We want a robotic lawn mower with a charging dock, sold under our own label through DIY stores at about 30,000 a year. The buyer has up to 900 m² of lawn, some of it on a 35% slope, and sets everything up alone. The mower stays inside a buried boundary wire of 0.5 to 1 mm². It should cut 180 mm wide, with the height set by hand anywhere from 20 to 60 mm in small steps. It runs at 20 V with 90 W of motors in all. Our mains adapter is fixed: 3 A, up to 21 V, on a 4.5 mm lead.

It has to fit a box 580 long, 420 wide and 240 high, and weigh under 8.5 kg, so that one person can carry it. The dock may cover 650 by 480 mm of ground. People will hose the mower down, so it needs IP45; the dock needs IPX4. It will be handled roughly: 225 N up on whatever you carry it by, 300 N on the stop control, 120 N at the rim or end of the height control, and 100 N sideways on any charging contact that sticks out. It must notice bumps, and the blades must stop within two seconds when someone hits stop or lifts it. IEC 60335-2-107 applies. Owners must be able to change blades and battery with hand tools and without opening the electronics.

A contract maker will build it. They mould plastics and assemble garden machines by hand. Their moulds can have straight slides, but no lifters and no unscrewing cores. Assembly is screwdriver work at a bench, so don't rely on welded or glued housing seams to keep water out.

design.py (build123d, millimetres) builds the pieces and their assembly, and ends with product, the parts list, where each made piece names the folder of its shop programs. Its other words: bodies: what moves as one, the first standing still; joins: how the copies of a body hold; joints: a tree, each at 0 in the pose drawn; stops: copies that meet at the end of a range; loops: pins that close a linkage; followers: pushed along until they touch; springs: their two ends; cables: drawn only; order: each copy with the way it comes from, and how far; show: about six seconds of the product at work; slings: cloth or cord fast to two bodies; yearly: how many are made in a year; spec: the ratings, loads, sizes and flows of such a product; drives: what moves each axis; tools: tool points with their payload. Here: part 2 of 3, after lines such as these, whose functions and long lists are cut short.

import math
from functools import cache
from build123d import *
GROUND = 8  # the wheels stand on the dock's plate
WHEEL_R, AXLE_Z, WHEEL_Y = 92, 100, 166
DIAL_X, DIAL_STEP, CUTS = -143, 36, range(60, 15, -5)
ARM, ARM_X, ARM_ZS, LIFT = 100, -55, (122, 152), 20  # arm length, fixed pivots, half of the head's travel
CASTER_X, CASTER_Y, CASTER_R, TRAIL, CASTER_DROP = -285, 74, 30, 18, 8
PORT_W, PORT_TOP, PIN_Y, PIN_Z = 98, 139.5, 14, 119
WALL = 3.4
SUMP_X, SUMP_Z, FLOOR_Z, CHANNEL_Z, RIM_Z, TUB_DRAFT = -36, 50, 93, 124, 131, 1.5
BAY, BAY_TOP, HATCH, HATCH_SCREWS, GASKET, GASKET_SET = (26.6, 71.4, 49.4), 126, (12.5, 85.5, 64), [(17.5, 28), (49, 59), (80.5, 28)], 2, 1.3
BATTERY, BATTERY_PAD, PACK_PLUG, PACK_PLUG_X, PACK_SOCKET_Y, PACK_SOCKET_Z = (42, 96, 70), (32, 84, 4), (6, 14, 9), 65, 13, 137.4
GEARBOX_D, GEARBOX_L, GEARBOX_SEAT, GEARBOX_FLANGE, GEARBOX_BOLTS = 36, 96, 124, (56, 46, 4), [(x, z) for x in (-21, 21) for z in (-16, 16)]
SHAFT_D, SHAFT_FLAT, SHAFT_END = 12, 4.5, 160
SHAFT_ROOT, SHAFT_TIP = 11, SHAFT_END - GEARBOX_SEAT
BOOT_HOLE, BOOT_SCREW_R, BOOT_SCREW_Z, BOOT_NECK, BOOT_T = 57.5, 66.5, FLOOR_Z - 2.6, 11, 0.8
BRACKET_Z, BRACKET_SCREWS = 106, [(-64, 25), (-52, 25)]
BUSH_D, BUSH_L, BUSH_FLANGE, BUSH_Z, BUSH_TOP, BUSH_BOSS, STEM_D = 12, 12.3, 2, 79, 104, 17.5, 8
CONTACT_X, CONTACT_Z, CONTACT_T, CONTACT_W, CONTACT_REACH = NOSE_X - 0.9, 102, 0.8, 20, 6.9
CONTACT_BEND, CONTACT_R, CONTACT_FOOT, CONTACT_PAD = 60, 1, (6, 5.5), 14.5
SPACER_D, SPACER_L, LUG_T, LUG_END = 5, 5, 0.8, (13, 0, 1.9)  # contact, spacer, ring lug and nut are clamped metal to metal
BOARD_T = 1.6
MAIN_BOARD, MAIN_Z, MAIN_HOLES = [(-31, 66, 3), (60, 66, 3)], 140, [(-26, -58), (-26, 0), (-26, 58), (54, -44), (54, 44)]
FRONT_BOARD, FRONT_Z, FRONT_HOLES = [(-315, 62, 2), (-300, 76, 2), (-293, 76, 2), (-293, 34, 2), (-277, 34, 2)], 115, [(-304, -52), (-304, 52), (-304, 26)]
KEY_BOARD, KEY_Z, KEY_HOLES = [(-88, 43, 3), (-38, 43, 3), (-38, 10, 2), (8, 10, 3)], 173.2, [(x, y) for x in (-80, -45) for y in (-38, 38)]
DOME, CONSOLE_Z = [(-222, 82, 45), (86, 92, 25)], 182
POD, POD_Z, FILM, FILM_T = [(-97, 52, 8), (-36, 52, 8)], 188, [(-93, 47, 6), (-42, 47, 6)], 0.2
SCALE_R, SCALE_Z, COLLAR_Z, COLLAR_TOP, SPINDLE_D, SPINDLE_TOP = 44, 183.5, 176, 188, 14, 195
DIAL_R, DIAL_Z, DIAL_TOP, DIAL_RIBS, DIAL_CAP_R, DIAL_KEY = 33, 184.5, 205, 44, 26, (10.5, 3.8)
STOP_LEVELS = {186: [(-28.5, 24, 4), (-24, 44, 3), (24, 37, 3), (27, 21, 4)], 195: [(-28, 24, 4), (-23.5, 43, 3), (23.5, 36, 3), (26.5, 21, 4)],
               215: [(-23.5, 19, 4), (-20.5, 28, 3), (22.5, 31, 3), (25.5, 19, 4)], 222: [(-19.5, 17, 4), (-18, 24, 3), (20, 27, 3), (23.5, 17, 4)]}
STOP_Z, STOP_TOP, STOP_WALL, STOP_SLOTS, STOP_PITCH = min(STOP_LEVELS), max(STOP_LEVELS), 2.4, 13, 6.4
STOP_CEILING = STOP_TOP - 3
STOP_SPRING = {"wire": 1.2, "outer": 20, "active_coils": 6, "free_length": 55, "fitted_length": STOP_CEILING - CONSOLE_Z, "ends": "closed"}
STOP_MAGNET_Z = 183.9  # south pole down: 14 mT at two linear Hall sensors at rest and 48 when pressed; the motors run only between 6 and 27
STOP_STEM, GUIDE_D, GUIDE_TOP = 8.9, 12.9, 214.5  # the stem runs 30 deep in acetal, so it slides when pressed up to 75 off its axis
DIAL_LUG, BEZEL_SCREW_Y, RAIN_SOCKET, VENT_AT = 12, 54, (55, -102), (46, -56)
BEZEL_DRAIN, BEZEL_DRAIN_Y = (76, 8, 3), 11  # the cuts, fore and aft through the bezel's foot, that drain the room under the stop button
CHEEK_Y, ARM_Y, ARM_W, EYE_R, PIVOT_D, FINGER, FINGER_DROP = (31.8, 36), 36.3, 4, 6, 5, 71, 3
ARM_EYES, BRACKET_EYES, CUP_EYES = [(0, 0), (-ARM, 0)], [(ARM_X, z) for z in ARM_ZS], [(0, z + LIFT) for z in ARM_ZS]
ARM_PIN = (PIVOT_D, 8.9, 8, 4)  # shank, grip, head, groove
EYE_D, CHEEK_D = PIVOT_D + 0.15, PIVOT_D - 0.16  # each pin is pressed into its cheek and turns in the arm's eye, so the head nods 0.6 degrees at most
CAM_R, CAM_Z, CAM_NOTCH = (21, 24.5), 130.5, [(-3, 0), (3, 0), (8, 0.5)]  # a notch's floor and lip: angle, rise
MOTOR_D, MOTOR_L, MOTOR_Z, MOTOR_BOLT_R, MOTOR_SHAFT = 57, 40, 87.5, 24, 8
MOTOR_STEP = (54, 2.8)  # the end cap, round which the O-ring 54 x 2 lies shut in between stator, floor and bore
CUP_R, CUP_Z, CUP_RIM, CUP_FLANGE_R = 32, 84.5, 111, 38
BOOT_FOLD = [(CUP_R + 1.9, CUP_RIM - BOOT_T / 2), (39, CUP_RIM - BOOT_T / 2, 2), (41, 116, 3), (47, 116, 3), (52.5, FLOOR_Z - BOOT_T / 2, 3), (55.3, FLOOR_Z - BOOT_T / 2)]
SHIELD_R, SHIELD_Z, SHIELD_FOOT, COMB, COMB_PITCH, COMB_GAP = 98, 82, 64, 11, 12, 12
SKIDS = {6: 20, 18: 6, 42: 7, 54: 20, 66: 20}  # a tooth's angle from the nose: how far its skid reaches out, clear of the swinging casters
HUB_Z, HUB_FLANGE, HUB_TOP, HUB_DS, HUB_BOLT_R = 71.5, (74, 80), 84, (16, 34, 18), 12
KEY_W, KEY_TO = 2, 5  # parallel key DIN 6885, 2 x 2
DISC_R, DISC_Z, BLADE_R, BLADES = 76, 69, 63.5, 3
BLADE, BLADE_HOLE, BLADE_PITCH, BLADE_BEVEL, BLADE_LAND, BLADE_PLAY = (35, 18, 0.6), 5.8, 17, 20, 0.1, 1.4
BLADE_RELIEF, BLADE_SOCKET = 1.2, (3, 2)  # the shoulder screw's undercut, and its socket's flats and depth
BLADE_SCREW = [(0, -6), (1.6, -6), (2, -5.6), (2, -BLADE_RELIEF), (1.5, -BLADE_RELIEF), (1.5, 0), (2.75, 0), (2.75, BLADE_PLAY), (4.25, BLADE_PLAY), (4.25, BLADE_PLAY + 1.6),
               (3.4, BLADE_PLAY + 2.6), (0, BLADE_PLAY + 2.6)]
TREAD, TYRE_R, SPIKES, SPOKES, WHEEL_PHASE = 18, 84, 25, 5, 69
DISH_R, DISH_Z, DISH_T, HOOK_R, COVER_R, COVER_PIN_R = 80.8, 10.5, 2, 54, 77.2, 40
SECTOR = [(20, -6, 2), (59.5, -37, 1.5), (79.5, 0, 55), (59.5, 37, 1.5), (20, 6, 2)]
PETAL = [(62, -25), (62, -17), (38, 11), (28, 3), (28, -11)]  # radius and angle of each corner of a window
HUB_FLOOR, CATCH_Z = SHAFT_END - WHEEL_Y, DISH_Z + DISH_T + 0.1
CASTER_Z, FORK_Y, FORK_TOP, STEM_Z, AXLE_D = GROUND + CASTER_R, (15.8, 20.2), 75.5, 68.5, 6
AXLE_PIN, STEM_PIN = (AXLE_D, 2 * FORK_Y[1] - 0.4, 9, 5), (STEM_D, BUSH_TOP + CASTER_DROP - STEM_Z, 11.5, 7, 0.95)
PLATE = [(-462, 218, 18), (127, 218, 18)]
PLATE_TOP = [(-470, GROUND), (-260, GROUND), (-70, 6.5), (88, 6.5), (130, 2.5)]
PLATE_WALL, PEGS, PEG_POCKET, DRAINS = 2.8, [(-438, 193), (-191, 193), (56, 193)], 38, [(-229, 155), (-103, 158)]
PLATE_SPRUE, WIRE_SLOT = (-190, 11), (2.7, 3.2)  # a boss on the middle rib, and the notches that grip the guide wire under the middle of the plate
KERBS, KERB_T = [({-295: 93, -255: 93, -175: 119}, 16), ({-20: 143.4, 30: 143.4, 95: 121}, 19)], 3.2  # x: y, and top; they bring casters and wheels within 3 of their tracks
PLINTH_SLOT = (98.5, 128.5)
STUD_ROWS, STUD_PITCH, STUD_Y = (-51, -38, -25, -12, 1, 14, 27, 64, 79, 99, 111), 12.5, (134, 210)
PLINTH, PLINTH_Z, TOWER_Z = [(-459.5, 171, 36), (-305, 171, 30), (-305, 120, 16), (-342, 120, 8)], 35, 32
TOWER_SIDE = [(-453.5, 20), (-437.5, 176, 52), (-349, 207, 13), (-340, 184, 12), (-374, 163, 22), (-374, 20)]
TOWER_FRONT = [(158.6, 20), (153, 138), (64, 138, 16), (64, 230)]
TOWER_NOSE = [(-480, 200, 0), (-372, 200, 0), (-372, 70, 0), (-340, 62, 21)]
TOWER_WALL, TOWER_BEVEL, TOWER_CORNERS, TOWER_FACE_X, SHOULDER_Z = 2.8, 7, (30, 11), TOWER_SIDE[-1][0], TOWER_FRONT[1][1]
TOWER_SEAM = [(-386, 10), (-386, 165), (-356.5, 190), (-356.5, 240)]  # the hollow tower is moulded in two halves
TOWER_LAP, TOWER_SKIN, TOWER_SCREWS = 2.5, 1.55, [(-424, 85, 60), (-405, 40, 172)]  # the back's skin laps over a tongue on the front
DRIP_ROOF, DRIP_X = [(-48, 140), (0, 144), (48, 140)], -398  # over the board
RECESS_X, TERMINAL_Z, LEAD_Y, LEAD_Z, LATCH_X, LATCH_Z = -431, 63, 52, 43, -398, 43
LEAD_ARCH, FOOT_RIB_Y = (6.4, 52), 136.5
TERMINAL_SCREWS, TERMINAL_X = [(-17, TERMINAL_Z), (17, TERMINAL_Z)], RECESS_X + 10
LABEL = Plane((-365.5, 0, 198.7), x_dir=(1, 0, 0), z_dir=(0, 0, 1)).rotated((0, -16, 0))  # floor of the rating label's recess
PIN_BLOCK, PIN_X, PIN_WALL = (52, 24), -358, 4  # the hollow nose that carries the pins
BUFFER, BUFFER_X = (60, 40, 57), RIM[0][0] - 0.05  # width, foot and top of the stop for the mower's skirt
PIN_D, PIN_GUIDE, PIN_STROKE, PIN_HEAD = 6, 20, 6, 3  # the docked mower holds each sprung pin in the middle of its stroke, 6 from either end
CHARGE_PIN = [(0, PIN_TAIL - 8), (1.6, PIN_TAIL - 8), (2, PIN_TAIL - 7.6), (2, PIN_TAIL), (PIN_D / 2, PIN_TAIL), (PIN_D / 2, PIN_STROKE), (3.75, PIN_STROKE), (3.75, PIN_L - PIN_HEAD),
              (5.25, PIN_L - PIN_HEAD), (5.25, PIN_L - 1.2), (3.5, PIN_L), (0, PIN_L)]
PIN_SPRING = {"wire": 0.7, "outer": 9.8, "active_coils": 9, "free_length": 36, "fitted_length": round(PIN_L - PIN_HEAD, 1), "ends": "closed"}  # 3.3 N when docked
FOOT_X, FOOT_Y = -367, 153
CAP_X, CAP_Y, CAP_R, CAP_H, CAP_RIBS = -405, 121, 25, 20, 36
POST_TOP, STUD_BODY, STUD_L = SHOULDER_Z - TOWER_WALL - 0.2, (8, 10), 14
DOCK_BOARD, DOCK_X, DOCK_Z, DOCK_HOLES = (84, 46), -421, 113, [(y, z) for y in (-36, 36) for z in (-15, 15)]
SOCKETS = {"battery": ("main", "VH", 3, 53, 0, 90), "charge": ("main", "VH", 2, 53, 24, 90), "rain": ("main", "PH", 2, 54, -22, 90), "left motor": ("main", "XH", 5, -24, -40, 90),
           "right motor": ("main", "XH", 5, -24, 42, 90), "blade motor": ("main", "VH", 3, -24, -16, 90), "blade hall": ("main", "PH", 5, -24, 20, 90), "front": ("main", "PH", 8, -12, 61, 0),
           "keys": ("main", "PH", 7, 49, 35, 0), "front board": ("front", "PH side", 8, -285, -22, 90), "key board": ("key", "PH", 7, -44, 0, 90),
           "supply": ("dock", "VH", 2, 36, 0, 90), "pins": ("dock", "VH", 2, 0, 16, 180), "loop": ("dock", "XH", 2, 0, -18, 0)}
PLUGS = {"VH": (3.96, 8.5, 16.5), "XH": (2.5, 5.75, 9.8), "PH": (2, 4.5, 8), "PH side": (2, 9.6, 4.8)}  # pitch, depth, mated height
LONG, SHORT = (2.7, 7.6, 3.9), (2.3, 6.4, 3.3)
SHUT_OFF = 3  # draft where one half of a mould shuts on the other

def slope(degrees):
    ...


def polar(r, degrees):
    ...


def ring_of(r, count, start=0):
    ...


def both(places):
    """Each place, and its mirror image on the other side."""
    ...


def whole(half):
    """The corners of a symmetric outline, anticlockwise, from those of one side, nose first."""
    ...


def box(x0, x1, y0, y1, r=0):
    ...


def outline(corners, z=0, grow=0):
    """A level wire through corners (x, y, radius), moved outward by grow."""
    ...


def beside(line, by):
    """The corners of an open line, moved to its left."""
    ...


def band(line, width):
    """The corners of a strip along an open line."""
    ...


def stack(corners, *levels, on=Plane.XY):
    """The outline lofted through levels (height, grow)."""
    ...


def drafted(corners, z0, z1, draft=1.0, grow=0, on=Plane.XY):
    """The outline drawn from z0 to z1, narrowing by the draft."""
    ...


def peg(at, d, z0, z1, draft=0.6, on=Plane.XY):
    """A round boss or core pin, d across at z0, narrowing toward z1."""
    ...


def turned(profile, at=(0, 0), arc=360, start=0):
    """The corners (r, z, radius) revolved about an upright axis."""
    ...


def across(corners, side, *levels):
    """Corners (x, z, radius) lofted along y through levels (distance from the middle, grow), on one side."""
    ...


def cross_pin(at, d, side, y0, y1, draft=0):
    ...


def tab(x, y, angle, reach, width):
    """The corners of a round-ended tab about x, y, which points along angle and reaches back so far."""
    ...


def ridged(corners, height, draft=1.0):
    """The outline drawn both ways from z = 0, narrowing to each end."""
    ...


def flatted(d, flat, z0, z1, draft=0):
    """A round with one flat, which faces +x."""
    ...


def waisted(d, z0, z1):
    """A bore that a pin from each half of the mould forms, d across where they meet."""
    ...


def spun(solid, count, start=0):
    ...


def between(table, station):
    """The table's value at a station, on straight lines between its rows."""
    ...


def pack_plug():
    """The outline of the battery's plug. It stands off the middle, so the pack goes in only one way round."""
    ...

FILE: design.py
def contact_run():
    """The length of the contact's slanted part."""
    return (CONTACT_REACH - CONTACT_T - (2 * CONTACT_R + CONTACT_T) * (1 - math.cos(math.radians(CONTACT_BEND)))) / math.sin(math.radians(CONTACT_BEND))


def make_contact():
    """A stiff pad whose upper end the tub's flange backs: its foot lies on z = 0 with the screw at the origin, and it rises along y."""
    middle, t = CONTACT_R + CONTACT_T / 2, CONTACT_T
    knee = CONTACT_FOOT[1] + middle * slope(CONTACT_BEND / 2)
    crest = knee + (CONTACT_REACH - t) / slope(CONTACT_BEND)
    end, lap = crest + middle * slope(CONTACT_BEND / 2) + CONTACT_PAD, t / 2 * slope(CONTACT_BEND / 2)
    section = [(-CONTACT_FOOT[0], 0), (knee + lap, 0, CONTACT_R + t), (crest + lap, CONTACT_REACH - t, CONTACT_R), (end, CONTACT_REACH - t), (end, CONTACT_REACH),
               (crest - lap, CONTACT_REACH, CONTACT_R + t), (knee - lap, t, CONTACT_R), (-CONTACT_FOOT[0], t)]
    with BuildPart() as contact:
        with BuildSketch(Plane.YZ):
            add(Face(outline(section)))
        extrude(amount=CONTACT_W / 2, both=True)
        Cylinder(1.6, 4, mode=Mode.SUBTRACT)
    return contact.part


def bare_board(name, corners, holes):
    """With its screw holes, and the pin holes of its power plugs."""
    pins = [Pos(x, y) * Rot(0, 0, turn) * Pos((k - (poles - 1) / 2) * PLUGS[family][0], 0) for on, family, poles, x, y, turn in SOCKETS.values() if (on, family) == (name, "VH") for k in range(poles)]
    with BuildPart() as board:
        with BuildSketch():
            add(Face(outline(corners)))
            with Locations(*holes):
                Circle(1.6, mode=Mode.SUBTRACT)
            for pin in pins:
                with Locations(pin):
                    Circle(0.85, mode=Mode.SUBTRACT)
        extrude(amount=BOARD_T)
    return board.part


def make_main_board():
    return bare_board("main", whole(MAIN_BOARD), MAIN_HOLES)


def make_front_board():
    return bare_board("front", whole(FRONT_BOARD), FRONT_HOLES)


def make_key_board():
    return bare_board("key", whole(KEY_BOARD), KEY_HOLES)


def dock_board_outline():
    return box(-DOCK_BOARD[0] / 2, DOCK_BOARD[0] / 2, -DOCK_BOARD[1] / 2, DOCK_BOARD[1] / 2, 3)


def make_dock_board():
    return bare_board("dock", dock_board_outline(), DOCK_HOLES)


# ---------------------------------------------------------------- controls
def make_keypad_film():
    with BuildPart() as film:
        with BuildSketch():
            add(Face(outline(whole(FILM))))
        extrude(amount=FILM_T)
    return film.part


def make_dial():
    well, plate = DIAL_TOP - 1.8, DIAL_TOP - 4.2
    with BuildPart() as dial:
        add(turned([(DIAL_R - 2.4, DIAL_Z), (DIAL_R, DIAL_Z), (DIAL_R - 0.5, DIAL_TOP, 2), (DIAL_CAP_R + 0.15, DIAL_TOP), (DIAL_CAP_R + 0.1, well), (7, well), (6.9, SPINDLE_TOP + 2.5),
                    (LONG[2] / 2, SPINDLE_TOP + 2.5), (LONG[2] / 2, COLLAR_TOP), (9.3, COLLAR_TOP), (9.5, plate), (DIAL_R - 2.8, plate)]))
        add(spun(Solid.make_loft([Wire.make_circle(r, Plane((DIAL_R - inset, 0, z))) for r, inset, z in ((1.5, 0.4, DIAL_Z), (1.35, 0.8, DIAL_TOP - 2), (0.5, 1.6, DIAL_TOP - 0.8))], ruled=True), DIAL_RIBS))
        add(drafted([polar(r, side * DIAL_LUG) for r, side in ((25.4, -1), (32, -1), (32, 1), (25.4, 1))], DIAL_Z, plate + 1, -0.6))  # meets the end stop
        add(drafted(box(27, 30.2, -3.2, 3.2, 0.5), DIAL_Z, plate, 0.6), mode=Mode.SUBTRACT)
        add(flatted(DIAL_KEY[0] + 0.15, DIAL_KEY[1] + 0.08, COLLAR_TOP, SPINDLE_TOP, 0.55), mode=Mode.SUBTRACT)
    return dial.part


def make_dial_cap():
    with BuildPart() as cap:
        add(peg((0, 0), 2 * DIAL_CAP_R, 0, 1.6, 3))
        add(drafted([(-21, 0, 0.8), (-6, -9, 0.8), (-6, 9, 0.8)], 1.6, 2.1, 10))
    return cap.part


def make_stop_button():
    base, ceiling = whole(STOP_LEVELS[STOP_Z]), STOP_CEILING
    inside = {min(z, ceiling): [(max(x, -14.5 - 0.02 * (STOP_TOP - z) + 0.4 * k), y, r) for k, (x, y, r) in enumerate(half)] for z, half in STOP_LEVELS.items()}
    with BuildPart() as button:
        add(Solid.make_loft([outline(whole(half), z) for z, half in STOP_LEVELS.items()], ruled=True))
        add(drafted(base, STOP_Z, STOP_Z + 2, 2, 2.5))
        add(Solid.make_loft([outline(whole(half), z, -STOP_WALL) for z, half in inside.items()], ruled=True), mode=Mode.SUBTRACT)
        slots = [(k - STOP_SLOTS // 2) * STOP_PITCH for k in range(STOP_SLOTS)]
        add([drafted(box(-32, -17, y - 1.9, y + 1.9), STOP_Z + 5, STOP_TOP + 1, -0.6) for y in slots], mode=Mode.SUBTRACT)
        add(peg((0, 0), STOP_STEM, STOP_MAGNET_Z, ceiling + 0.5, -0.5) - peg((0, 0), 4.8, STOP_MAGNET_Z, ceiling, 0.5))
        add(peg((0, 0), 6.1, STOP_MAGNET_Z, STOP_MAGNET_Z + 3, 0), mode=Mode.SUBTRACT)
    return button.part


@cache
def bezel_body():
    base, lap = whole(STOP_LEVELS[STOP_Z]), STOP_Z + 2
    with BuildPart() as bezel:
        add(drafted(base, CONSOLE_Z, lap + 2.4, 3, 6))
        add([drafted(tab(x, y, math.copysign(90, y), 10, 10), CONSOLE_Z, CONSOLE_Z + 2.5, 2) for x, y in both([(0, BEZEL_SCREW_Y)])])
        add([drafted(base, CONSOLE_Z, lap, 1, 3), drafted(base, lap, lap + 2.4, 1, 0.5)], mode=Mode.SUBTRACT)
        add([peg(p, SHORT[2], CONSOLE_Z, lap, 0) for p in both([(0, BEZEL_SCREW_Y)])], mode=Mode.SUBTRACT)
    return bezel.part


def bezel_drains():
    """Each runs through the foot of the front wall and of the back wall."""
    length, width, height = BEZEL_DRAIN
    return [drafted(box(-length / 2, length / 2, y - width / 2, y + width / 2), CONSOLE_Z + height, CONSOLE_Z - 1, -10) for y in (-BEZEL_DRAIN_Y, BEZEL_DRAIN_Y)]


def make_stop_bezel():
    with BuildPart() as bezel:
        add(bezel_body())
        add(bezel_drains(), mode=Mode.SUBTRACT)
    return bezel.part


def make_stop_guide():
    """A liner that is pressed into the lid down to its flange."""
    r, bore = (lambda z, d=d: d / 2 + (z - CONSOLE_Z) * slope(0.55) for d in (GUIDE_D + 0.08, STOP_STEM + 0.28))
    foot, seat = CONSOLE_Z + 0.3, GUIDE_TOP - 1
    return revolved([(bore(foot), foot), (r(foot) - 0.5, foot), (r(foot + 1), foot + 1), (r(seat), seat), (8, seat), (7.95, GUIDE_TOP), (bore(GUIDE_TOP) + 0.5, GUIDE_TOP), (bore(GUIDE_TOP - 0.5), GUIDE_TOP - 0.5)])


def coil(spring):
    return sleeve(spring["outer"], spring["outer"] - 2 * spring["wire"], 0, spring["fitted_length"])


def make_stop_spring():
    return coil(STOP_SPRING)


# ---------------------------------------------------------------- cutting head
def cam_step(cut):
    """The height at which the cam carries the upper arm's finger for that height of cut."""
    tilt = math.asin((cut - CUTS[0] + LIFT) / ARM)
    return min(ARM_ZS[1] + (ARM_X - DIAL_X - r) * math.tan(tilt) for r in (CAM_R[0] + 0.3, CAM_R[1] - 0.3)) - FINGER_DROP / math.cos(tilt)


def make_cam():
    """A face cam on the dial's spindle, with one notch for each height of cut. The head's weight keeps the finger in it."""
    top, floor, r = cam_step(CUTS[0]) + 0.7, CAM_Z + 2.5, SPINDLE_D / 2
    track = [(-9, top + 0.3)] + [(k * DIAL_STEP + angle, cam_step(cut) + rise) for k, cut in enumerate(CUTS) for angle, rise in CAM_NOTCH]
    track += [(321, (top + track[-1][1]) / 2), (346, top + 0.3)]
    with BuildPart() as cam:
        add(turned([(5.6, CAM_Z), (CAM_R[1], CAM_Z), (CAM_R[1] - 0.3, top), (CAM_R[0] + 0.3, top), (CAM_R[0], floor), (9, floor), (8.5, COLLAR_Z - 0.2), (r + 0.11, COLLAR_Z - 0.2),
                    (r, COLLAR_TOP - 0.5), (r - 0.4, COLLAR_TOP), (0, COLLAR_TOP), (0, 183), (4, 183), (5.1, COLLAR_Z - 3)]))
        add(flatted(*DIAL_KEY, COLLAR_TOP, SPINDLE_TOP, 0.55))
        add(peg((0, 0), LONG[0] + 0.1, SPINDLE_TOP, 182, 0.55), mode=Mode.SUBTRACT)
        add(Solid.make_loft([Rot(0, 0, angle) * Plane.XZ.location * outline(box(15, 32, z, top + 2)) for angle, z in track], ruled=True), mode=Mode.SUBTRACT)
    return cam.part


@cache
def arm_body(finger):
    """The fixed pivot is the origin; the arm points along -x."""
    with BuildPart() as arm:
        add([ridged(box(-ARM - EYE_R - 1, EYE_R + 1, y, y + ARM_W), EYE_R + 1) for y in (ARM_Y, -ARM_Y - ARM_W)])
        with BuildSketch(Plane.XZ):
            SlotCenterPoint((-ARM / 2, 0), (0, 0), 2 * EYE_R)
        extrude(amount=ARM, both=True, mode=Mode.INTERSECT)
        add(ridged(box(-45, -19, -ARM_Y - 1, ARM_Y + 1), 1.5))
        add([ridged(box(x, x + 3, -ARM_Y - 1, ARM_Y + 1), 5) for x in (-46, -21)])
        if finger:
            add(stack(box(-FINGER, -20, -2, 2), (-FINGER_DROP, -1.2), (-1.4, -0.1), (0, 0), (4.5, -0.1)))
    return arm.part


def pivot_holes(places, d, side):
    """An arm's eye is round; a cheek's seat is a hexagon, whose flats the pin crushes without splitting the cheek. Each has a lead-in on the outside."""
    eye, start = d > PIVOT_D, CHEEK_Y[0] - 1
    mouth, hexagon = (ARM_Y + ARM_W if eye else CHEEK_Y[1]) - 0.8, ring_of(d / math.sqrt(3), 6)
    bore = lambda p: cross_pin(p, d, side, start, 120) if eye else across([(p[0] + u, p[1] + v) for u, v in hexagon], side, (start, 0), (120, 0))
    return [bore(p).fuse(cross_pin(p, d, side, mouth, mouth + 0.9, -25), cross_pin(p, d + 1.8 * slope(25), side, mouth + 0.9, 120)) for p in places]


def drilled(body, places, d):
    with BuildPart() as part:
        add(body)
        add(pivot_holes(places, d, -1) + pivot_holes(places, d, 1), mode=Mode.SUBTRACT)
    return part.part


def make_upper_arm():
    return drilled(arm_body(True), ARM_EYES, EYE_D)


def make_lower_arm():
    return drilled(arm_body(False), ARM_EYES, EYE_D)


def cheeks(x, z0, z1):
    """Two uprights for the arms' pins."""
    shape = across([(x - 10, z0), (x + 10, z0), (x + 7, z1, 5), (x - 7, z1, 5)], -1, (-50, 0), (50, 0))
    return [drafted(box(x - 12, x + 12, *sorted(side * y for y in CHEEK_Y)), z0, z1 + 1, 0.55) & shape for side in (-1, 1)]


@cache
def bracket_body():
    top = BRACKET_Z + WALL
    with BuildPart() as bracket:
        add(drafted(box(ARM_X - 15, ARM_X + 12, -CHEEK_Y[1] - 1, CHEEK_Y[1] + 1, 1), BRACKET_Z, top, 2))
        add(cheeks(ARM_X, top, ARM_ZS[1] + EYE_R))
        add(drafted(box(ARM_X + 6.4, ARM_X + 9.6, -CHEEK_Y[0] - 2, CHEEK_Y[0] + 2), top, ARM_ZS[1] - 12, 0.6))
        add([peg(p, LONG[2], BRACKET_Z, top, 0) for p in both(BRACKET_SCREWS)], mode=Mode.SUBTRACT)
    return bracket.part


def make_arm_bracket():
    return drilled(bracket_body(), BRACKET_EYES, CHEEK_D)


@cache
def cup_body():
    top, bore = CUP_RIM + WALL, MOTOR_D / 2 + 0.1
    with BuildPart() as cup:
        add(turned([(11.1, CUP_Z), (CUP_R - 0.4, CUP_Z, 1), (CUP_R, CUP_RIM), (CUP_FLANGE_R - 0.1, CUP_RIM), (CUP_FLANGE_R, top), (bore + 1.4, top), (bore + 0.6, top - 2), (bore, MOTOR_Z),
                    (11.1, MOTOR_Z)]))
        add(cheeks(0, top, CUP_EYES[1][1] + EYE_R))
        add([peg(p, 4.4, CUP_Z, MOTOR_Z, 0) for p in ring_of(MOTOR_BOLT_R, 4, 45)], mode=Mode.SUBTRACT)
    return cup.part


def make_motor_cup():
    return drilled(cup_body(), CUP_EYES, CHEEK_D)


def pin_profile(d, grip, head, groove, width=0.75):
    """A headed pin with a groove for an E-clip, as (r, z); the head bears on z = 0."""
    r, end = d / 2, -grip - 2.8
    return [(0, end), (r - 0.5, end), (r, end + 0.5), (r, -grip - width), (groove / 2, -grip - width), (groove / 2, -grip), (r, -grip), (r, 0), (head / 2, 0), (head / 2, 1.4), (head / 2 - 0.4, 1.8), (0, 1.8)]


def revolved(profile):
    with BuildPart() as part:
        with BuildSketch(Plane.XZ):
            add(Face(outline(profile)))
        revolve(axis=Axis.Z)
    return part.part


def make_arm_pin():
    return revolved(pin_profile(*ARM_PIN))


def make_boot():
    """A rolling diaphragm of 40 Shore A from its neck on the cup to the tub's floor. It unrolls with 2 N at most, against the head's weight of 8."""
    neck, foot = CUP_RIM - BOOT_NECK, FLOOR_Z - 2
    return revolved([(CUP_R - 0.15, neck), (CUP_R + 1.8, neck), *beside(BOOT_FOLD, -BOOT_T / 2), (BOOT_FOLD[-1][0] + 0.1, foot), (61, foot), (61, FLOOR_Z), *beside(BOOT_FOLD, BOOT_T / 2)[-2:0:-1], (CUP_R, CUP_RIM)])


def make_boot_ring():
    """Its screws' heads are sunk, out of the way of the raised shield."""
    foot, screws = FLOOR_Z - 4, ring_of(BOOT_SCREW_R, 6)
    with BuildPart() as ring:
        add(turned([(55, foot), (BOOT_SCREW_R + 5.4, foot), (BOOT_SCREW_R + 5.5, FLOOR_Z), (61.6, FLOOR_Z), (61.5, FLOOR_Z - 1.6), (55.1, FLOOR_Z - 1.6)]))
        add([peg(p, LONG[2], foot, FLOOR_Z, 0) for p in screws] + [peg(p, 7.2, BOOT_SCREW_Z, foot, -2) for p in screws], mode=Mode.SUBTRACT)
    return ring.part


def make_shield():
    """Guard over the disc, with a comb toward the nose, a labyrinth ring round the hub and a collar that centres it on the cup.
    Each tooth has a gusset above the blades, and skids lift the floating head over what passes under the skirt."""
    collar, r = CUP_Z + 12, SHIELD_R
    web = lambda corners, z0, z1, t: across(corners, -1, (-t, 0), (t, 0)) & drafted(box(0, 2 * r, -t / 2, t / 2), z0, z1)
    gusset = web([(r - 16, SHIELD_Z + 0.5), (r - 2.5, SHIELD_FOOT + 6), (r - 2.5, SHIELD_Z + 0.5)], SHIELD_Z + 0.5, SHIELD_FOOT, 2.4)
    skid = lambda reach: web([(r - 2, SHIELD_FOOT), (r + 0.5, SHIELD_FOOT), (r + reach, CUP_Z - 2), (r + reach - 0.1, CUP_Z), (r - 6, CUP_Z), (r - 2.5, SHIELD_Z)], SHIELD_FOOT, CUP_Z, 3.2)
    with BuildPart() as shield:
        add(turned([(10, SHIELD_Z), (17.9, SHIELD_Z), (18, SHIELD_Z - 4), (19.7, SHIELD_Z - 4), (19.8, SHIELD_Z), (r - 3.6, SHIELD_Z, 2), (r - 3, SHIELD_FOOT), (r, SHIELD_FOOT),
                    (r - 0.6, CUP_Z, 4.5), (CUP_R + 3, CUP_Z), (CUP_R + 2.8, collar), (CUP_R + 0.2, collar), (CUP_R - 0.1, CUP_Z), (10.1, CUP_Z)]))
        half = COMB_GAP / 2
        gap = drafted([(-half, SHIELD_FOOT - 1), (half, SHIELD_FOOT - 1), (half - 1.5, SHIELD_Z - 5, 2), (1.5 - half, SHIELD_Z - 5, 2)], r - 6, r + 1, 0, on=Plane.YZ)
        add([Rot(0, 0, 180 + COMB_PITCH * (k - COMB // 2)) * gap for k in range(COMB)], mode=Mode.SUBTRACT)
        add([Rot(0, 0, 180 + COMB_PITCH * (k - COMB / 2)) * gusset for k in range(COMB + 1)])
        add([Rot(0, 0, 180 + side * angle) * skid(reach) for angle, reach in SKIDS.items() for side in (-1, 1)])
        add([peg(p, 4.4, SHIELD_Z, CUP_Z, 0) for p in ring_of(MOTOR_BOLT_R, 4, 45)], mode=Mode.SUBTRACT)
    return shield.part


def make_disc_hub():
    pilot, flange, neck = (d / 2 for d in HUB_DS)
    with BuildPart() as hub:
        add(turned([(MOTOR_SHAFT / 2, HUB_Z), (pilot - 0.5, HUB_Z), (pilot, HUB_Z + 0.5), (pilot, HUB_FLANGE[0]), (flange, HUB_FLANGE[0]), (flange, HUB_FLANGE[1]), (neck, HUB_FLANGE[1]),
                    (neck, HUB_TOP - 0.5), (neck - 0.5, HUB_TOP), (MOTOR_SHAFT / 2 + 0.4, HUB_TOP), (MOTOR_SHAFT / 2, HUB_TOP - 0.4)]))
        add([drafted(box(0, KEY_TO, -KEY_W / 2, KEY_W / 2), HUB_Z, HUB_TOP, 0)] + [peg(p, 4, *HUB_FLANGE, 0) for p in ring_of(HUB_BOLT_R, 3, 60)], mode=Mode.SUBTRACT)
    return hub.part


def make_disc():
    top, pivots = HUB_FLANGE[0], ring_of(BLADE_R, BLADES)
    with BuildPart() as disc:
        add(turned([(HUB_DS[0] / 2 + 0.1, HUB_Z), (22, HUB_Z), (45, DISC_Z), (DISC_R - 2, DISC_Z), (DISC_R - 0.05, DISC_Z + 4), (DISC_R, DISC_Z + 6), (DISC_R - 2.4, DISC_Z + 6), (DISC_R - 3.8, DISC_Z + 2.8), (45, DISC_Z + 2.8), (22, top),
                    (HUB_DS[0] / 2 + 0.1, top)]))
        add([peg(p, 10.5, DISC_Z + 2, DISC_Z + 9.5) for p in pivots] + spun(drafted(box(26, BLADE_R - 4, -1, 1), DISC_Z + 2.5, DISC_Z + 7), BLADES))
        add([peg(p, 5, DISC_Z, DISC_Z + 7.5, 0) for p in pivots] + [peg(p, 4.4, HUB_Z, top, 0) for p in ring_of(HUB_BOLT_R, 3, 60)], mode=Mode.SUBTRACT)
    return disc.part


def make_blade():
    """The pivot is the origin; the second hole lets it be turned end for end."""
    length, width, t = BLADE
    bevel = width / 2 - (t - BLADE_LAND) / slope(BLADE_BEVEL)
    with BuildPart() as blade:
        with BuildSketch(Plane.YZ.offset(BLADE_PITCH / 2)):
            Polygon((-width / 2, 0), (width / 2, 0), (width / 2, BLADE_LAND), (bevel, t), (-bevel, t), (-width / 2, BLADE_LAND), align=None)
        extrude(amount=length / 2, both=True)
        with Locations((0, 0), (BLADE_PITCH, 0)):
            Cylinder(BLADE_HOLE / 2, 4, mode=Mode.SUBTRACT)
    return blade.part


def make_blade_screw():
    """An M4 shoulder screw; the shoulder bears on z = 0."""
    with BuildPart() as screw:
        add(revolved(BLADE_SCREW))
        with BuildSketch(Plane.XY.offset(BLADE_SCREW[-1][1])):
            RegularPolygon(BLADE_SOCKET[0] / 2, 6, major_radius=False)
        extrude(amount=-BLADE_SOCKET[1], mode=Mode.SUBTRACT)
    return screw.part


# ---------------------------------------------------------------- wheels: z points outward

def hook_flanks():
    """The taper that a hook shares with the window under its barb."""
    return drafted(box(HOOK_R - 2, HOOK_R + 5.9, -3.6, 3.6), -3, TREAD, SHUT_OFF)

@cache
def wheel_body():
    rim = [(TYRE_R - 3, 1.5), (TYRE_R - 2.8, TREAD), (TYRE_R - 0.2, TREAD), (TYRE_R + 0.1, 1.4), (TYRE_R + 2.4, 1), (TYRE_R + 2.5, 0)]
    blade = lambda z, tip, half: outline([(TYRE_R - 1.5, -half), (tip, 1.6 - half), (tip, half - 1.6), (TYRE_R - 1.5, half)], z)
    spike = Solid.make_loft([blade(0, WHEEL_R, 2.6), blade(TREAD - 4, WHEEL_R - 0.2, 2.4), blade(TREAD, WHEEL_R - 2.8, 2.3)], ruled=True)
    hook = across([(HOOK_R + 0.55, 1), (HOOK_R + 2.8, 1), (HOOK_R + 2.65, CATCH_Z + 1.2), (HOOK_R + 1.7, CATCH_Z + 3.5), (HOOK_R + 0.7, CATCH_Z + 3.5)], -1, (-4, 0), (4, 0))
    with BuildPart() as wheel:
        add(turned([(2.7, HUB_FLOOR + 3), (6.5, HUB_FLOOR + 3), (6.6, 1.5), *rim, *[(r, -z) for r, z in rim[-2::-1]], (9.8, -1.5), (9.5, -28), (2.7, -28)]))
        add(spun(spike, SPIKES) + spun(spike.mirror(Plane.XY), SPIKES, 180 / SPIKES))
        add(spun(drafted(box(8.5, TYRE_R - 2, -1.2, 1.2), -1, -15, 0.8), 2 * SPOKES, 18) + spun(drafted(box(64, TYRE_R - 2, -1.1, 1.1), 1, DISH_Z, 0.8), 2 * SPOKES, 18))
        add(spun(hook & hook_flanks(), SPOKES))
        add(flatted(SHAFT_D + 0.15, SHAFT_FLAT + 0.08, -28, HUB_FLOOR), mode=Mode.SUBTRACT)
        add(peg((0, 0), SHAFT_D + 1.6, -28, -27.3, 45), mode=Mode.SUBTRACT)
    return wheel.part


def hook_windows():
    """Each passes through the web and leaves a barb on a hook. The barb slopes at 45 degrees, so the trim can be prised off."""
    barb = across([(HOOK_R + 1.85, -4), (HOOK_R + 6, -4), (HOOK_R + 6, CATCH_Z + 0.9), (HOOK_R + 2.9, CATCH_Z + 0.9), (HOOK_R + 2, CATCH_Z)], -1, (-5, 0), (5, 0))
    return spun(barb & hook_flanks(), SPOKES)


def make_wheel():
    with BuildPart() as wheel:
        add(wheel_body())
        add(hook_windows(), mode=Mode.SUBTRACT)
    return wheel.part


def make_wheel_dish():
    top = DISH_Z + DISH_T
    with BuildPart() as dish:
        add(turned([(SHORT[2] / 2, DISH_Z), (DISH_R, DISH_Z), (DISH_R - 0.1, TREAD + 1.2), (COVER_R + 0.4, TREAD + 1.2), (COVER_R + 0.2, top), (SHORT[2] / 2, top)]))
        add(spun(drafted(box(HOOK_R - 1.2, HOOK_R + 2.05, -3.2, 3.2), DISH_Z, top, 1), SPOKES) + [peg((COVER_PIN_R, 0), 3.2, DISH_Z, top, 0)], mode=Mode.SUBTRACT)
    return dish.part


def make_wheel_cover():
    foot, floor, face = DISH_Z + DISH_T, DISH_Z + 5, TREAD + 4.5
    with BuildPart() as cover:
        add(turned([(0, foot), (COVER_R, foot), (COVER_R - 0.2, TREAD + 0.6), (73.6, TREAD + 1), (72.8, TREAD + 2.3), (22, face), (0, face)]))
        add(spun(stack(SECTOR, (floor, -3.2), (face + 0.5, 0.8)), SPOKES, 180 / SPOKES), mode=Mode.SUBTRACT)
        room = turned([(0, foot), (COVER_R - 2, foot), (COVER_R - 2.2, TREAD - 1.2), (72, TREAD - 0.9), (71.4, TREAD + 0.3), (22, face - 2), (0, face - 2)])
        add(room.cut(*spun(stack(SECTOR, (floor - 2, -2), (face, 3)), SPOKES, 180 / SPOKES)), mode=Mode.SUBTRACT)
        add(spun(stack([(*polar(*p), 1.5) for p in PETAL], (floor - 2.1, -0.5), (floor - 1.3, -0.4), (floor + 0.1, 0.9)), SPOKES, 180 / SPOKES), mode=Mode.SUBTRACT)
        add([peg((0, 0), SHORT[1], foot, face - 1, -0.6), peg((COVER_PIN_R, 0), 3, DISH_Z, face - 2, -0.5)])
        add(peg((0, 0), SHORT[0], foot, face - 1.8, 0), mode=Mode.SUBTRACT)
    return cover.part


@cache
def fork_body():
    with BuildPart() as fork:
        add(drafted(box(-14, 30, -FORK_Y[1], FORK_Y[1]), FORK_TOP, CASTER_Z - 9, 0.55))
        add(across([(-11, FORK_TOP), (-10.8, 62), (TRAIL - 6, CASTER_Z - 7, 6), (TRAIL + 7, CASTER_Z - 7, 6), (TRAIL + 9, FORK_TOP)], -1, (-30, 0), (30, 0)), mode=Mode.INTERSECT)
        add([drafted(box(-7.5, 40, -FORK_Y[0], FORK_Y[0]), FORK_TOP - 3.5, 62, -0.55), drafted(box(-20, 40, -FORK_Y[0], FORK_Y[0]), 62, 20, -0.55, 0.1)], mode=Mode.SUBTRACT)
        add([peg((0, 0), 15, FORK_TOP, BUSH_Z), peg((0, 0), 14.4, FORK_TOP - 3, STEM_Z)])
        add(waisted(STEM_D - 0.08, STEM_Z, BUSH_Z), mode=Mode.SUBTRACT)
    return fork.part


def axle_hole(side):
    return cross_pin((TRAIL, CASTER_Z), AXLE_D + 0.15, side, FORK_Y[0] - 1, 90)


def make_caster_fork():
    with BuildPart() as fork:
        add(fork_body())
        add([axle_hole(-1), axle_hole(1)], mode=Mode.SUBTRACT)
    return fork.part


def make_caster_wheel():
    half = [(AXLE_D / 2 + 0.25, 15.7), (6, 15.7), (6.3, 1.5), (CASTER_R - 4, 1.5), (CASTER_R - 3.8, 14.5), (CASTER_R - 1.6, 14.5), (CASTER_R - 0.4, 10, 16)]
    return revolved([(AXLE_D / 2 + 0.1, 0)] + half + [(CASTER_R, 0)] + [(r, -z, *rest) for r, z, *rest in half[::-1]])


def make_caster_axle():
    return revolved(pin_profile(*AXLE_PIN))


def make_caster_stem():
    return revolved(pin_profile(*STEM_PIN))


def make_caster_bush():
    """It lies deeper in its boss than the caster drops, so fork and clip keep it in."""
    bore, r = STEM_D / 2 + 0.12, lambda z: BUSH_D / 2 + 0.045 + ((BUSH_TOP - BUSH_Z) / 2 - z) * slope(0.55)
    return revolved([(bore + 0.5, 0), (8, 0), (7.95, BUSH_FLANGE), (r(BUSH_FLANGE), BUSH_FLANGE), (r(BUSH_L - 0.8), BUSH_L - 0.8), (r(BUSH_L) - 0.4, BUSH_L), (bore + 0.12, BUSH_L), (bore, 0.5)])


def make_caster_cap():
    """Stretched over the boss, it keeps what climbs the stem out of the tub."""
    foot, r, shoulder, top = FLOOR_Z + WALL, BUSH_BOSS / 2 - 0.4, STEM_Z + STEM_PIN[1] + 1.3, STEM_Z + STEM_PIN[1] + 6.6
    return revolved([(r, foot), (r + 1.5, foot), (r + 1.2, shoulder + 1.2, 1), (6.1, shoulder + 1.2), (6, top + 1.2, 1), (0, top + 1.2), (0, top), (4.7, top), (4.8, shoulder), (r - 0.2, shoulder)])


# ---------------------------------------------------------------- dock
def plate_height(x):
    return between(dict(PLATE_TOP), x)


def latch_flanks():
    """The taper that a latch shares with the window under its barb."""
    return drafted(box(LATCH_X - 5.6, LATCH_X + 5.6, 140, 157.1), TOWER_Z - PLATE_WALL - 1, LATCH_Z + 11, SHUT_OFF)


@cache
def plate_body():
    plan, plinth, t = whole(PLATE), whole(PLINTH), PLATE_WALL
    deck = lambda down: across([(PLATE_TOP[0][0], -5), *[(x, z - down) for x, z in PLATE_TOP], (PLATE_TOP[-1][0], -5)], -1, (-230, 0), (230, 0))
    square = lambda x, y, side, r: box(x - side / 2, x + side / 2, y - side / 2, y + side / 2, r)
    socket = whole([(-452.7, 158.2, 30), (FOOT_X + 9.5, FOOT_Y + 6.6, 1)])
    notch, pegs, posts = box(-480, -445, -18, 18, 6), both(PEGS), both([(CAP_X, CAP_Y)])
    ribs = [box(x - 0.9, x + 0.9, -216.5, 216.5) for x in range(-280, 100, 45)] + [box(-280.5, 80.5, y - 0.9, y + 0.9) for y in (-166, -120, -70, -22, 22, 70, 120, 166)]
    room = (drafted(whole([PLATE[0], (120, *PLATE[1][1:])]), 0, GROUND, 3, -t) & deck(t)).fuse(stack(plinth, (2, 0.4 - t), (PLINTH_Z - t, -3.3 - t)))
    room = room.cut(drafted(socket, TOWER_Z - t, PLINTH_Z, -2, t), drafted(notch, 0, PLINTH_Z, -1, t), *(drafted(square(x, y, PEG_POCKET, 10), 0, GROUND, -10, t - 1.6) for x, y in pegs),
                    *(drafted(square(x, y, 14, 2), 0, GROUND, -2) for x, y in both(DRAINS)))
    studs = [(x, y) for k, x in enumerate(STUD_ROWS) for n in range(7) if (y := STUD_Y[1] - STUD_PITCH * (n + k % 2 / 2)) >= STUD_Y[0] and max(abs(x - PEGS[-1][0]), abs(y - PEGS[-1][1])) > PEG_POCKET / 2 + 3]
    studs = [(x, y) for x, y in studs if not any(min(line) - 4 < x <= max(line) and abs(y - between(line, x)) < 5 for line, top in KERBS)]
    latch = [(152.1, TOWER_Z - 1), (155.75, TOWER_Z - 1), (155.55, LATCH_Z + 2.5), (154.5, LATCH_Z + 3), (154.4, LATCH_Z + 6),
             (153.6, LATCH_Z + 6.5), (153.5, LATCH_Z + 9.5), (153.2, LATCH_Z + 10), (152.35, LATCH_Z + 10)]
    with BuildPart() as plate:
        add(stack(plan, (0, 0), (5, -0.2), (GROUND + 1, -2)) & deck(0))
        add(stack(plinth, (GROUND, 0), (PLINTH_Z - 0.7, -3.5), (PLINTH_Z, -4.2)))
        add(room, mode=Mode.SUBTRACT)
        add([drafted(rib, 0, 5.6, -1) for rib in ribs] + [peg(PLATE_SPRUE, 6.4, 0, 5.6, -2)])
        add([drafted(socket, TOWER_Z, PLINTH_Z, -2), drafted(notch, 0, PLINTH_Z, -1)] + [drafted(square(x, y, PEG_POCKET, 10), GROUND, 2.4, 10) for x, y in pegs], mode=Mode.SUBTRACT)
        add(drafted([(-461.5, 19), (-461.5, -2, 3), (-453, -2, 1), (-453, 1.5, 1), (-458, 1.5, 1), (-458, 19)], 0, 5))  # hook for the loop wire
        add([drafted(box(x, 130, -WIRE_SLOT[0] / 2, WIRE_SLOT[0] / 2), 0, z, 2) for x, z in ((-447, WIRE_SLOT[1]), (108, GROUND))], mode=Mode.SUBTRACT)
        add([drafted(band([(x, side * y) for x, y in line.items()], KERB_T), 5.5, top, 2) for line, top in KERBS for side in (-1, 1)])
        for ys in (PLINTH_SLOT, [-y for y in PLINTH_SLOT[::-1]]):  # slots in the rim drain the tower's socket
            add([drafted(box(-454, -450, *ys), TOWER_Z, PLINTH_Z, -2), drafted(box(-453.2, -451.2, ys[0] + 1, ys[1] - 1), TOWER_Z, TOWER_Z - t, 1)], mode=Mode.SUBTRACT)
        add([peg(p, 5, plate_height(p[0]) - 0.5, plate_height(p[0]) + 1.5, 32) for p in both(studs)])
        # posts, latches and screw bosses for the tower
        add([peg(p, 14.6, POST_TOP, TOWER_Z, -3.8) for p in posts] + [peg(p, LONG[1], TOWER_Z - 1, TOWER_Z - 13) for p in both([(FOOT_X, FOOT_Y)])])
        add([peg(p, 23, TOWER_Z - t, POST_TOP - STUD_BODY[1], 3.55) for p in posts], mode=Mode.SUBTRACT)
        hook = drafted(latch, LATCH_X - 6, LATCH_X + 6, 0, on=Plane.YZ) & latch_flanks()
        add([hook, hook.mirror(Plane.XZ)])
        holes = [peg(p, LONG[0], TOWER_Z, TOWER_Z - 11, 0) for p in both([(FOOT_X, FOOT_Y)])] + [peg(p, STUD_BODY[0], POST_TOP, POST_TOP - STUD_BODY[1], 0) for p in posts]
        holes += [drafted(square(x, y, 10, 0.5), GROUND + 1, 1.8, 2) for x, y in both(DRAINS)] + [peg(p, 3, 0, 2, 0) for p in both(DRAINS)]
        add(holes, mode=Mode.SUBTRACT)
        with BuildSketch():
            with Locations(*pegs):
                SlotOverall(23, 4)
                SlotOverall(23, 4, rotation=90)
                Circle(3.8)
        extrude(amount=3, mode=Mode.SUBTRACT)
    return plate.part


def latch_undercuts():
    window = drafted(box(LATCH_X - 6, LATCH_X + 6, 153.5, 160), LATCH_Z + 0.1, TOWER_Z - PLATE_WALL - 1, -0.6) & latch_flanks()
    return [window.mirror(Plane.XZ), window]


def make_dock_plate():
    with BuildPart() as plate:
        add(plate_body())
        add(latch_undercuts(), mode=Mode.SUBTRACT)
    return plate.part


@cache
def tower_shape(inset, lean=1):
    """The tower as a solid, or with an inset the room in it. Its back widens toward the seam (lean 1), its front narrows from it (-1)."""
    front = [(-y, *rest) for y, *rest in TOWER_FRONT] + TOWER_FRONT[::-1]
    with BuildPart() as tower:
        add(stack(front, *((x, (TOWER_FACE_X - CAP_X + lean * (x - TOWER_FACE_X)) * slope(0.6) - inset) for x in (-470, -330)), on=Plane.YZ))
        add(across(TOWER_SIDE, -1, (-200, -inset), (200, -inset)), mode=Mode.INTERSECT)
        for back, radius in zip((True, False), TOWER_CORNERS):
            fillet([e for e in tower.edges() if abs(e.center().Y) > 145 and 60 < e.center().Z < 100 and (e.center().X < CAP_X) == back and e.length > 90 and abs(e.center().X - CAP_X) > 25], radius - inset)
        flanks = [f for f in tower.faces() if f.center().Z > SHOULDER_Z - 6 and abs(f.center().Y) > 50]
        rims = [e for f in flanks for e in f.edges()]
        chamfer([e for e in rims if rims.count(e) == 1], TOWER_BEVEL - 0.6 * inset)
        if lean < 0:
            add(drafted(whole(TOWER_NOSE), 160, 220, 0, -inset).fuse(drafted(box(-480, -330, -200, 200), 0, 160, 0)), mode=Mode.INTERSECT)
    return tower.part


def behind_seam():
    return across(TOWER_SEAM + [(-520, 240), (-520, 10)], -1, (-240, 0), (240, 0))


def terminal_recess(grow):
    """The terminal's niche, with a groove in its floor for each end of the loop wire."""
    niche = Solid.make_loft([Plane.YZ * outline(box(-y, y, z0, z1, 1), x, grow * 1.2) for x, y, z0, z1 in ((-460, 41, 27, 98), (RECESS_X + grow, 26, 47, 81))], ruled=True)
    return niche.fuse(*(peg((y, 35.5), 12.5 + 2 * grow, -460, -441 + grow, 3, Plane.YZ) for y in (-11, 11)))


def tower_floor():
    return drafted(box(-520, -280, -240, 240), -40, TOWER_Z, 0)


def seam_lap(shape, length):
    """The section of a shape on the seam, drawn straight back."""
    on_seam = lambda spot: abs(spot.X - between({z: x for x, z in TOWER_SEAM}, spot.Z)) < 0.001
    return [Solid.extrude(face, (-length, 0, 0)) for face in (shape - behind_seam()).faces().filter_by(GeomType.PLANE) if on_seam(face.center()) and face.normal_at().X < -0.5]


def label_recess(grow):
    """It is deepest at the tower's brow, and runs out toward the back."""
    return drafted(box(-60, 0, -43, 43, 8), -grow, 6, -50, 0.4 * grow, LABEL)


def lead_arch(grow, foot):
    half, top = LEAD_ARCH[0] + grow, LEAD_ARCH[1] + grow
    return [(LEAD_Y - half, foot), (LEAD_Y + half, foot), (LEAD_Y + half, top, half - 0.4), (LEAD_Y - half, top, half - 0.4)]


@cache
def tower_body():
    board = [(y, DOCK_Z + z) for y, z in DOCK_HOLES]
    bosses = [((y, z), LONG, x) for x, y, z in both(TOWER_SCREWS)] + [(p, SHORT, DOCK_X) for p in board]
    roof = drafted(band(DRIP_ROOF, 1.6), DRIP_X, -445, -0.6, on=Plane.YZ)
    room = tower_shape(TOWER_WALL).cut(terminal_recess(TOWER_WALL), label_recess(TOWER_WALL), roof, *(peg(p, size[1], x, -460, -0.6, Plane.YZ) for p, size, x in bosses))
    arch = drafted(lead_arch(1.8, PLINTH_Z + 0.6), -449.6, -453.2, 3, on=Plane.YZ) - drafted(lead_arch(0, TOWER_Z), -449.6, -453.2, -3, on=Plane.YZ)
    with BuildPart() as tower:
        add([tower_shape(0), arch])
        add(room, mode=Mode.SUBTRACT)
        add(behind_seam(), mode=Mode.INTERSECT)
        add([terminal_recess(0), label_recess(0)] + seam_lap(tower_shape(TOWER_SKIN, -1), TOWER_LAP + 0.2), mode=Mode.SUBTRACT)
        add([peg(p, SHORT[1], TERMINAL_X, RECESS_X + 1, -0.6, Plane.YZ) for p in TERMINAL_SCREWS])
        wall = lambda z: between({height: x for x, height, *radius in TOWER_SIDE[:2]}, z) + TOWER_WALL + 0.3
        holes = [peg(p, size[0] + 0.1, x, wall(p[1]) if p[1] < SHOULDER_Z else x - 18, 0.55, Plane.YZ) for p, size, x in bosses] + [peg(p, SHORT[0], TERMINAL_X, RECESS_X + 1.5, 0, Plane.YZ) for p in TERMINAL_SCREWS]
        holes += [drafted(box(-11.3, 11.3, TERMINAL_Z - 7.3, TERMINAL_Z + 7.3), RECESS_X - 1, RECESS_X + 4, 1, on=Plane.YZ), peg((LEAD_Y, LEAD_Z), 9, -455, -445, 0, Plane.YZ)]
        add(holes, mode=Mode.SUBTRACT)
    return tower.part


def cap_seats():
    return [peg(p, 6.6, SHOULDER_Z - 6, SHOULDER_Z, 0).fuse(peg(p, 15, SHOULDER_Z - 0.2, 300, -0.6)) for p in both([(CAP_X, CAP_Y)])]


def latch_window(side):
    return across(box(LATCH_X - 5.5, LATCH_X + 5.5, LATCH_Z, LATCH_Z + 14, 1), side, (152, 0), (260, 1))


def make_tower():
    with BuildPart() as tower:
        add(tower_body())
        add(cap_seats() + [latch_window(-1), latch_window(1), tower_floor()], mode=Mode.SUBTRACT)
    return tower.part


@cache
def front_body():
    foot = stack(box(-FOOT_Y - 4.8, FOOT_Y + 4.8, TOWER_Z - 3, PLINTH_Z + 0.4), (TOWER_SEAM[0][0] + 0.5, 0), (FOOT_X + 9, -0.3), on=Plane.YZ)
    ribs = [drafted(box(y - 1, y + 1, PLINTH_Z - 1, PLINTH_Z + 2), TOWER_FACE_X - 1, FOOT_X + 9, on=Plane.YZ) for y in (-FOOT_RIB_Y, FOOT_RIB_Y)]
    core, screws, pins = tower_shape(TOWER_SKIN + 0.1, -1), both(TOWER_SCREWS), [(y, PIN_Z) for y in (-PIN_Y, PIN_Y)]
    wells = [peg((y, z), 13, x, -340, -1, Plane.YZ) & core for x, y, z in screws]
    noses = [(box(-PIN_BLOCK[0] / 2, PIN_BLOCK[0] / 2, PIN_Z - PIN_BLOCK[1] / 2, PIN_Z + PIN_BLOCK[1] / 2, 6), PIN_X), (box(-BUFFER[0] / 2, BUFFER[0] / 2, *BUFFER[1:], 4), BUFFER_X)]
    with BuildPart() as front:
        add(tower_shape(0, -1))
        add(behind_seam(), mode=Mode.SUBTRACT)
        add([foot] + ribs)
        add(tower_shape(TOWER_WALL, -1), mode=Mode.SUBTRACT)
        add(seam_lap(core - tower_shape(TOWER_WALL, -1), TOWER_LAP))
        add(wells + [drafted(nose, x, TOWER_FACE_X - 1, -2, on=Plane.YZ) for nose, x in noses])
        add([drafted(nose, x - PIN_WALL, TOWER_FACE_X - 4, -2, -TOWER_WALL, Plane.YZ) for nose, x in noses], mode=Mode.SUBTRACT)
        add([peg(p, PIN_D + 5, PIN_X - PIN_GUIDE, PIN_X - PIN_WALL, -1, Plane.YZ) for p in pins])
        add([peg(p, PIN_D + 0.2, PIN_X - PIN_GUIDE, PIN_X, -0.55, Plane.YZ) for p in pins], mode=Mode.SUBTRACT)
        add([peg((y, z), 8, x + 3, -348, -1, Plane.YZ) for x, y, z in screws] + [peg((y, z), LONG[2], x, x + 4, 0, Plane.YZ) for x, y, z in screws], mode=Mode.SUBTRACT)
    return front.part


def front_floor():
    """The underside, with the holes in the feet."""
    return tower_floor().fuse(*(peg(p, LONG[2], TOWER_Z - 1, TOWER_Z + 4, 0) for p in both([(FOOT_X, FOOT_Y)])))


def make_tower_front():
    with BuildPart() as front:
        add(front_body())
        add(front_floor(), mode=Mode.SUBTRACT)
    return front.part


def make_tower_cap():
    """A ribbed hand nut; its boss bears on z = 0."""
    with BuildPart() as cap:
        add(turned([(3.5, 0), (7, 0), (7.2, CAP_H - 2.6), (CAP_R - 2.8, CAP_H - 2.6), (CAP_R - 2.4, 1), (CAP_R, 1), (CAP_R - 0.4, CAP_H, 1), (0, CAP_H), (0, CAP_H - 2.6), (3.36, CAP_H - 2.6), (3.5, 2.9)]))
        add(spun(Solid.make_loft([Wire.make_circle(r, Plane((CAP_R - inset, 0, z))) for r, inset, z in ((1.2, 0.2, 1), (1.05, 0.5, CAP_H - 1.2))], ruled=True), CAP_RIBS))
    return cap.part


def make_charge_pin():
    """A plunger: its neck stops it on the way in, the ring lug on its tail on the way out."""
    return revolved(CHARGE_PIN)


def make_pin_spring():
    return coil(PIN_SPRING)


# ---------------------------------------------------------------- bought parts
def sleeve(d, bore, z0, z1):
    with BuildPart() as part:
        with BuildSketch(Plane.XY.offset(z0)):
            Circle(d / 2)
            if bore:
                Circle(bore / 2, mode=Mode.SUBTRACT)
        extrude(amount=z1 - z0)
    return part.part


def make_screw(d, length, head, height, point=0.0):
    return revolved([(0, -length), (d / 2 - 0.4 * (point or 1), -length), (d / 2, -length + 0.8 * (point or 0.6)), (d / 2, 0), (head / 2, 0), (head / 2, height * 0.45), (head / 3.4, height), (0, height)])


def make_post_stud():
    """Its body lies below z = 0, its M6 thread above."""
    r, depth = STUD_BODY[0] / 2, STUD_BODY[1]
    return revolved([(0, -depth), (r - 0.5, -depth), (r, 1 - depth), (r, 0), (3, 0), (3, STUD_L - 0.6), (2.4, STUD_L), (0, STUD_L)])


def make_lock_nut(d, flats, hexagon, height):
    with BuildPart() as nut:
        with BuildSketch():
            RegularPolygon(flats / 2, 6, major_radius=False)
        extrude(amount=hexagon)
        add(peg((0, 0), 0.94 * flats, hexagon, height, 15))
        Cylinder(d / 2, 3 * height, mode=Mode.SUBTRACT)
    return nut.part


def make_ring_lug(hole):
    """Its ring lies on z = 0, and its crimp barrel points along x."""
    end, y, z = LUG_END
    with BuildPart() as lug:
        add([peg((0, 0), 8, 0, LUG_T, 0), drafted(box(0, end - 4.5, -1.7, 1.7), 0, LUG_T, 0), peg((y, z), 2 * z - 0.1, end - 5, end, 0, Plane.YZ)])
        Cylinder(hole / 2, 4, mode=Mode.SUBTRACT)
    return lug.part


def make_rain_socket():
    """Its sealing flange lies on z = 0, with an M8 x 1 thread on either side."""
    return revolved([(0, -10), (3.6, -10), (4, -9.6), (4, 0), (6, 0), (6, 2.5), (4, 2.5), (4, 8.6), (3.6, 9), (0, 9)])


def make_rain_plug():
    """In the socket's coordinates: coupling nut, grip and bend relief."""
    return revolved([(4, 3.5), (5.2, 3.5), (5.2, 13), (4.5, 13), (4.5, 24), (2.6, 30), (0, 30), (0, 9), (4, 9)])


def make_thin_nut(d, flats, height):
    with BuildPart() as nut:
        with BuildSketch():
            RegularPolygon(flats / 2, 6, major_radius=False)
            Circle(d / 2, mode=Mode.SUBTRACT)
        extrude(amount=height)
    return nut.part


def make_cable_tie(bore):
    with BuildPart() as tie:
        add([sleeve(bore + 2, bore, 0, 2.5), drafted(box(bore / 2 + 0.5, bore / 2 + 4.5, -2, 2, 0.5), 0, 4, 0)])
    return tie.part


def make_clip(groove, outside, thickness=0.7):
    with BuildPart() as clip:
        add(sleeve(outside, groove, 0, thickness))
        with Locations((outside / 2, 0)):
            Box(outside, 0.8 * groove, 3, mode=Mode.SUBTRACT)
    return clip.part


def make_ear_clamp(bore, width):
    with BuildPart() as clamp:
        add([sleeve(bore + 1.2, bore, 0, width), drafted(box(bore / 2 + 0.2, bore / 2 + 3.6, -3.5, 3.5, 1), 0, width, 0)])
        add(drafted(box(bore / 2 + 0.7, bore / 2 + 3, -2.9, 2.9, 0.4), 0, width, 0), mode=Mode.SUBTRACT)
    return clamp.part


def make_o_ring(bore, cord):
    with BuildPart() as ring:
        Torus((bore + cord) / 2, cord / 2)
    return ring.part


def make_gearmotor():
    """Flange face on z = 0, motor and Hall encoder toward -z, an O-ring groove in the flange."""
    width, height, t = GEARBOX_FLANGE
    with BuildPart() as motor:
        with BuildSketch():
            RectangleRounded(width, height, 4)
            with Locations(*GEARBOX_BOLTS):
                Circle(2.25, mode=Mode.SUBTRACT)
        extrude(amount=t)
        r = GEARBOX_D / 2
        add(turned([(0, -GEARBOX_L), (r - 3, -GEARBOX_L), (r - 2, -84), (r - 0.2, -84), (r - 0.2, -36), (r, -36), (r, t), (12, t), (11.5, SHAFT_ROOT), (0, SHAFT_ROOT)]))
        add([peg((0, 0), SHAFT_D + 0.1, -10, SHAFT_ROOT, 0), sleeve(43.4, 38, 0, 1.5)], mode=Mode.SUBTRACT)
    return motor.part


def make_gearmotor_shaft():
    with BuildPart() as shaft:
        add([peg((0, 0), SHAFT_D, -10, SHAFT_ROOT + 2, 0), flatted(SHAFT_D, SHAFT_FLAT, SHAFT_ROOT + 2, SHAFT_TIP)])
        add(peg((0, 0), 5, SHAFT_TIP, SHAFT_TIP - 12, 0), mode=Mode.SUBTRACT)
    return shaft.part


def make_blade_motor():
    r, top, cap, step = MOTOR_D / 2, MOTOR_Z + MOTOR_L, MOTOR_STEP[0] / 2, MOTOR_Z + MOTOR_STEP[1]
    with BuildPart() as motor:
        add(turned([(MOTOR_SHAFT / 2 + 0.05, MOTOR_Z - 2.5), (11, MOTOR_Z - 2.5), (11, MOTOR_Z), (cap, MOTOR_Z), (cap, step), (r, step), (r, top, 2), (0, top), (0, top - 4),
                    (MOTOR_SHAFT / 2 + 0.05, top - 4)]))
        add([peg(p, 4, MOTOR_Z, MOTOR_Z + 8, 0) for p in ring_of(MOTOR_BOLT_R, 4, 45)], mode=Mode.SUBTRACT)
    return motor.part


def make_blade_motor_shaft():
    r, end = MOTOR_SHAFT / 2, HUB_Z + 0.5
    with BuildPart() as shaft:
        add(turned([(2, end), (r - 0.01, end), (r - 0.01, HUB_TOP), (r + 1.5, HUB_TOP), (r + 1.5, HUB_TOP + 0.9), (r, HUB_TOP + 0.9), (r, MOTOR_Z + MOTOR_L - 4), (0, MOTOR_Z + MOTOR_L - 4), (0, end + 11), (2, end + 11)]))
        add(drafted(box(r - 1, KEY_TO - 0.2, 0.01 - KEY_W / 2, KEY_W / 2 - 0.01), end + 1.5, HUB_TOP - 2, 0))
    return shaft.part


def make_battery():
    with BuildPart() as battery:
        with BuildSketch():
            RectangleRounded(*BATTERY[:2], 6)
        extrude(amount=BATTERY[2])
        chamfer(battery.edges().filter_by(Plane.XY), 1.5)
        add(Pos(-sum(BAY[:2]) / 2, 0) * stack(pack_plug(), (BATTERY[2], 0), (BATTERY[2] + PACK_PLUG[2] - 0.6, 0), (BATTERY[2] + PACK_PLUG[2], -0.6)))
    return battery.part


def make_battery_socket():
    """It stands on the bay's roof, and takes the pack's plug from below."""
    roof, top = BAY_TOP + WALL, PACK_SOCKET_Z + 2
    with BuildPart() as socket:
        add([drafted(pack_plug(), roof, top, 0, 1.5), drafted(box(PACK_PLUG_X - 3.5, PACK_PLUG_X + 3.5, -PACK_SOCKET_Y - 4, PACK_SOCKET_Y + 4, 2), PACK_SOCKET_Z, top, 0)])
        add(stack(pack_plug(), (roof, 0.6), (roof + 0.6, 0.1), (BAY_TOP + PACK_PLUG[2] + 0.3, 0.1)), mode=Mode.SUBTRACT)
        add([peg(p, SHORT[2], PACK_SOCKET_Z, top, 0) for p in both([(PACK_PLUG_X, PACK_SOCKET_Y)])], mode=Mode.SUBTRACT)
    return socket.part
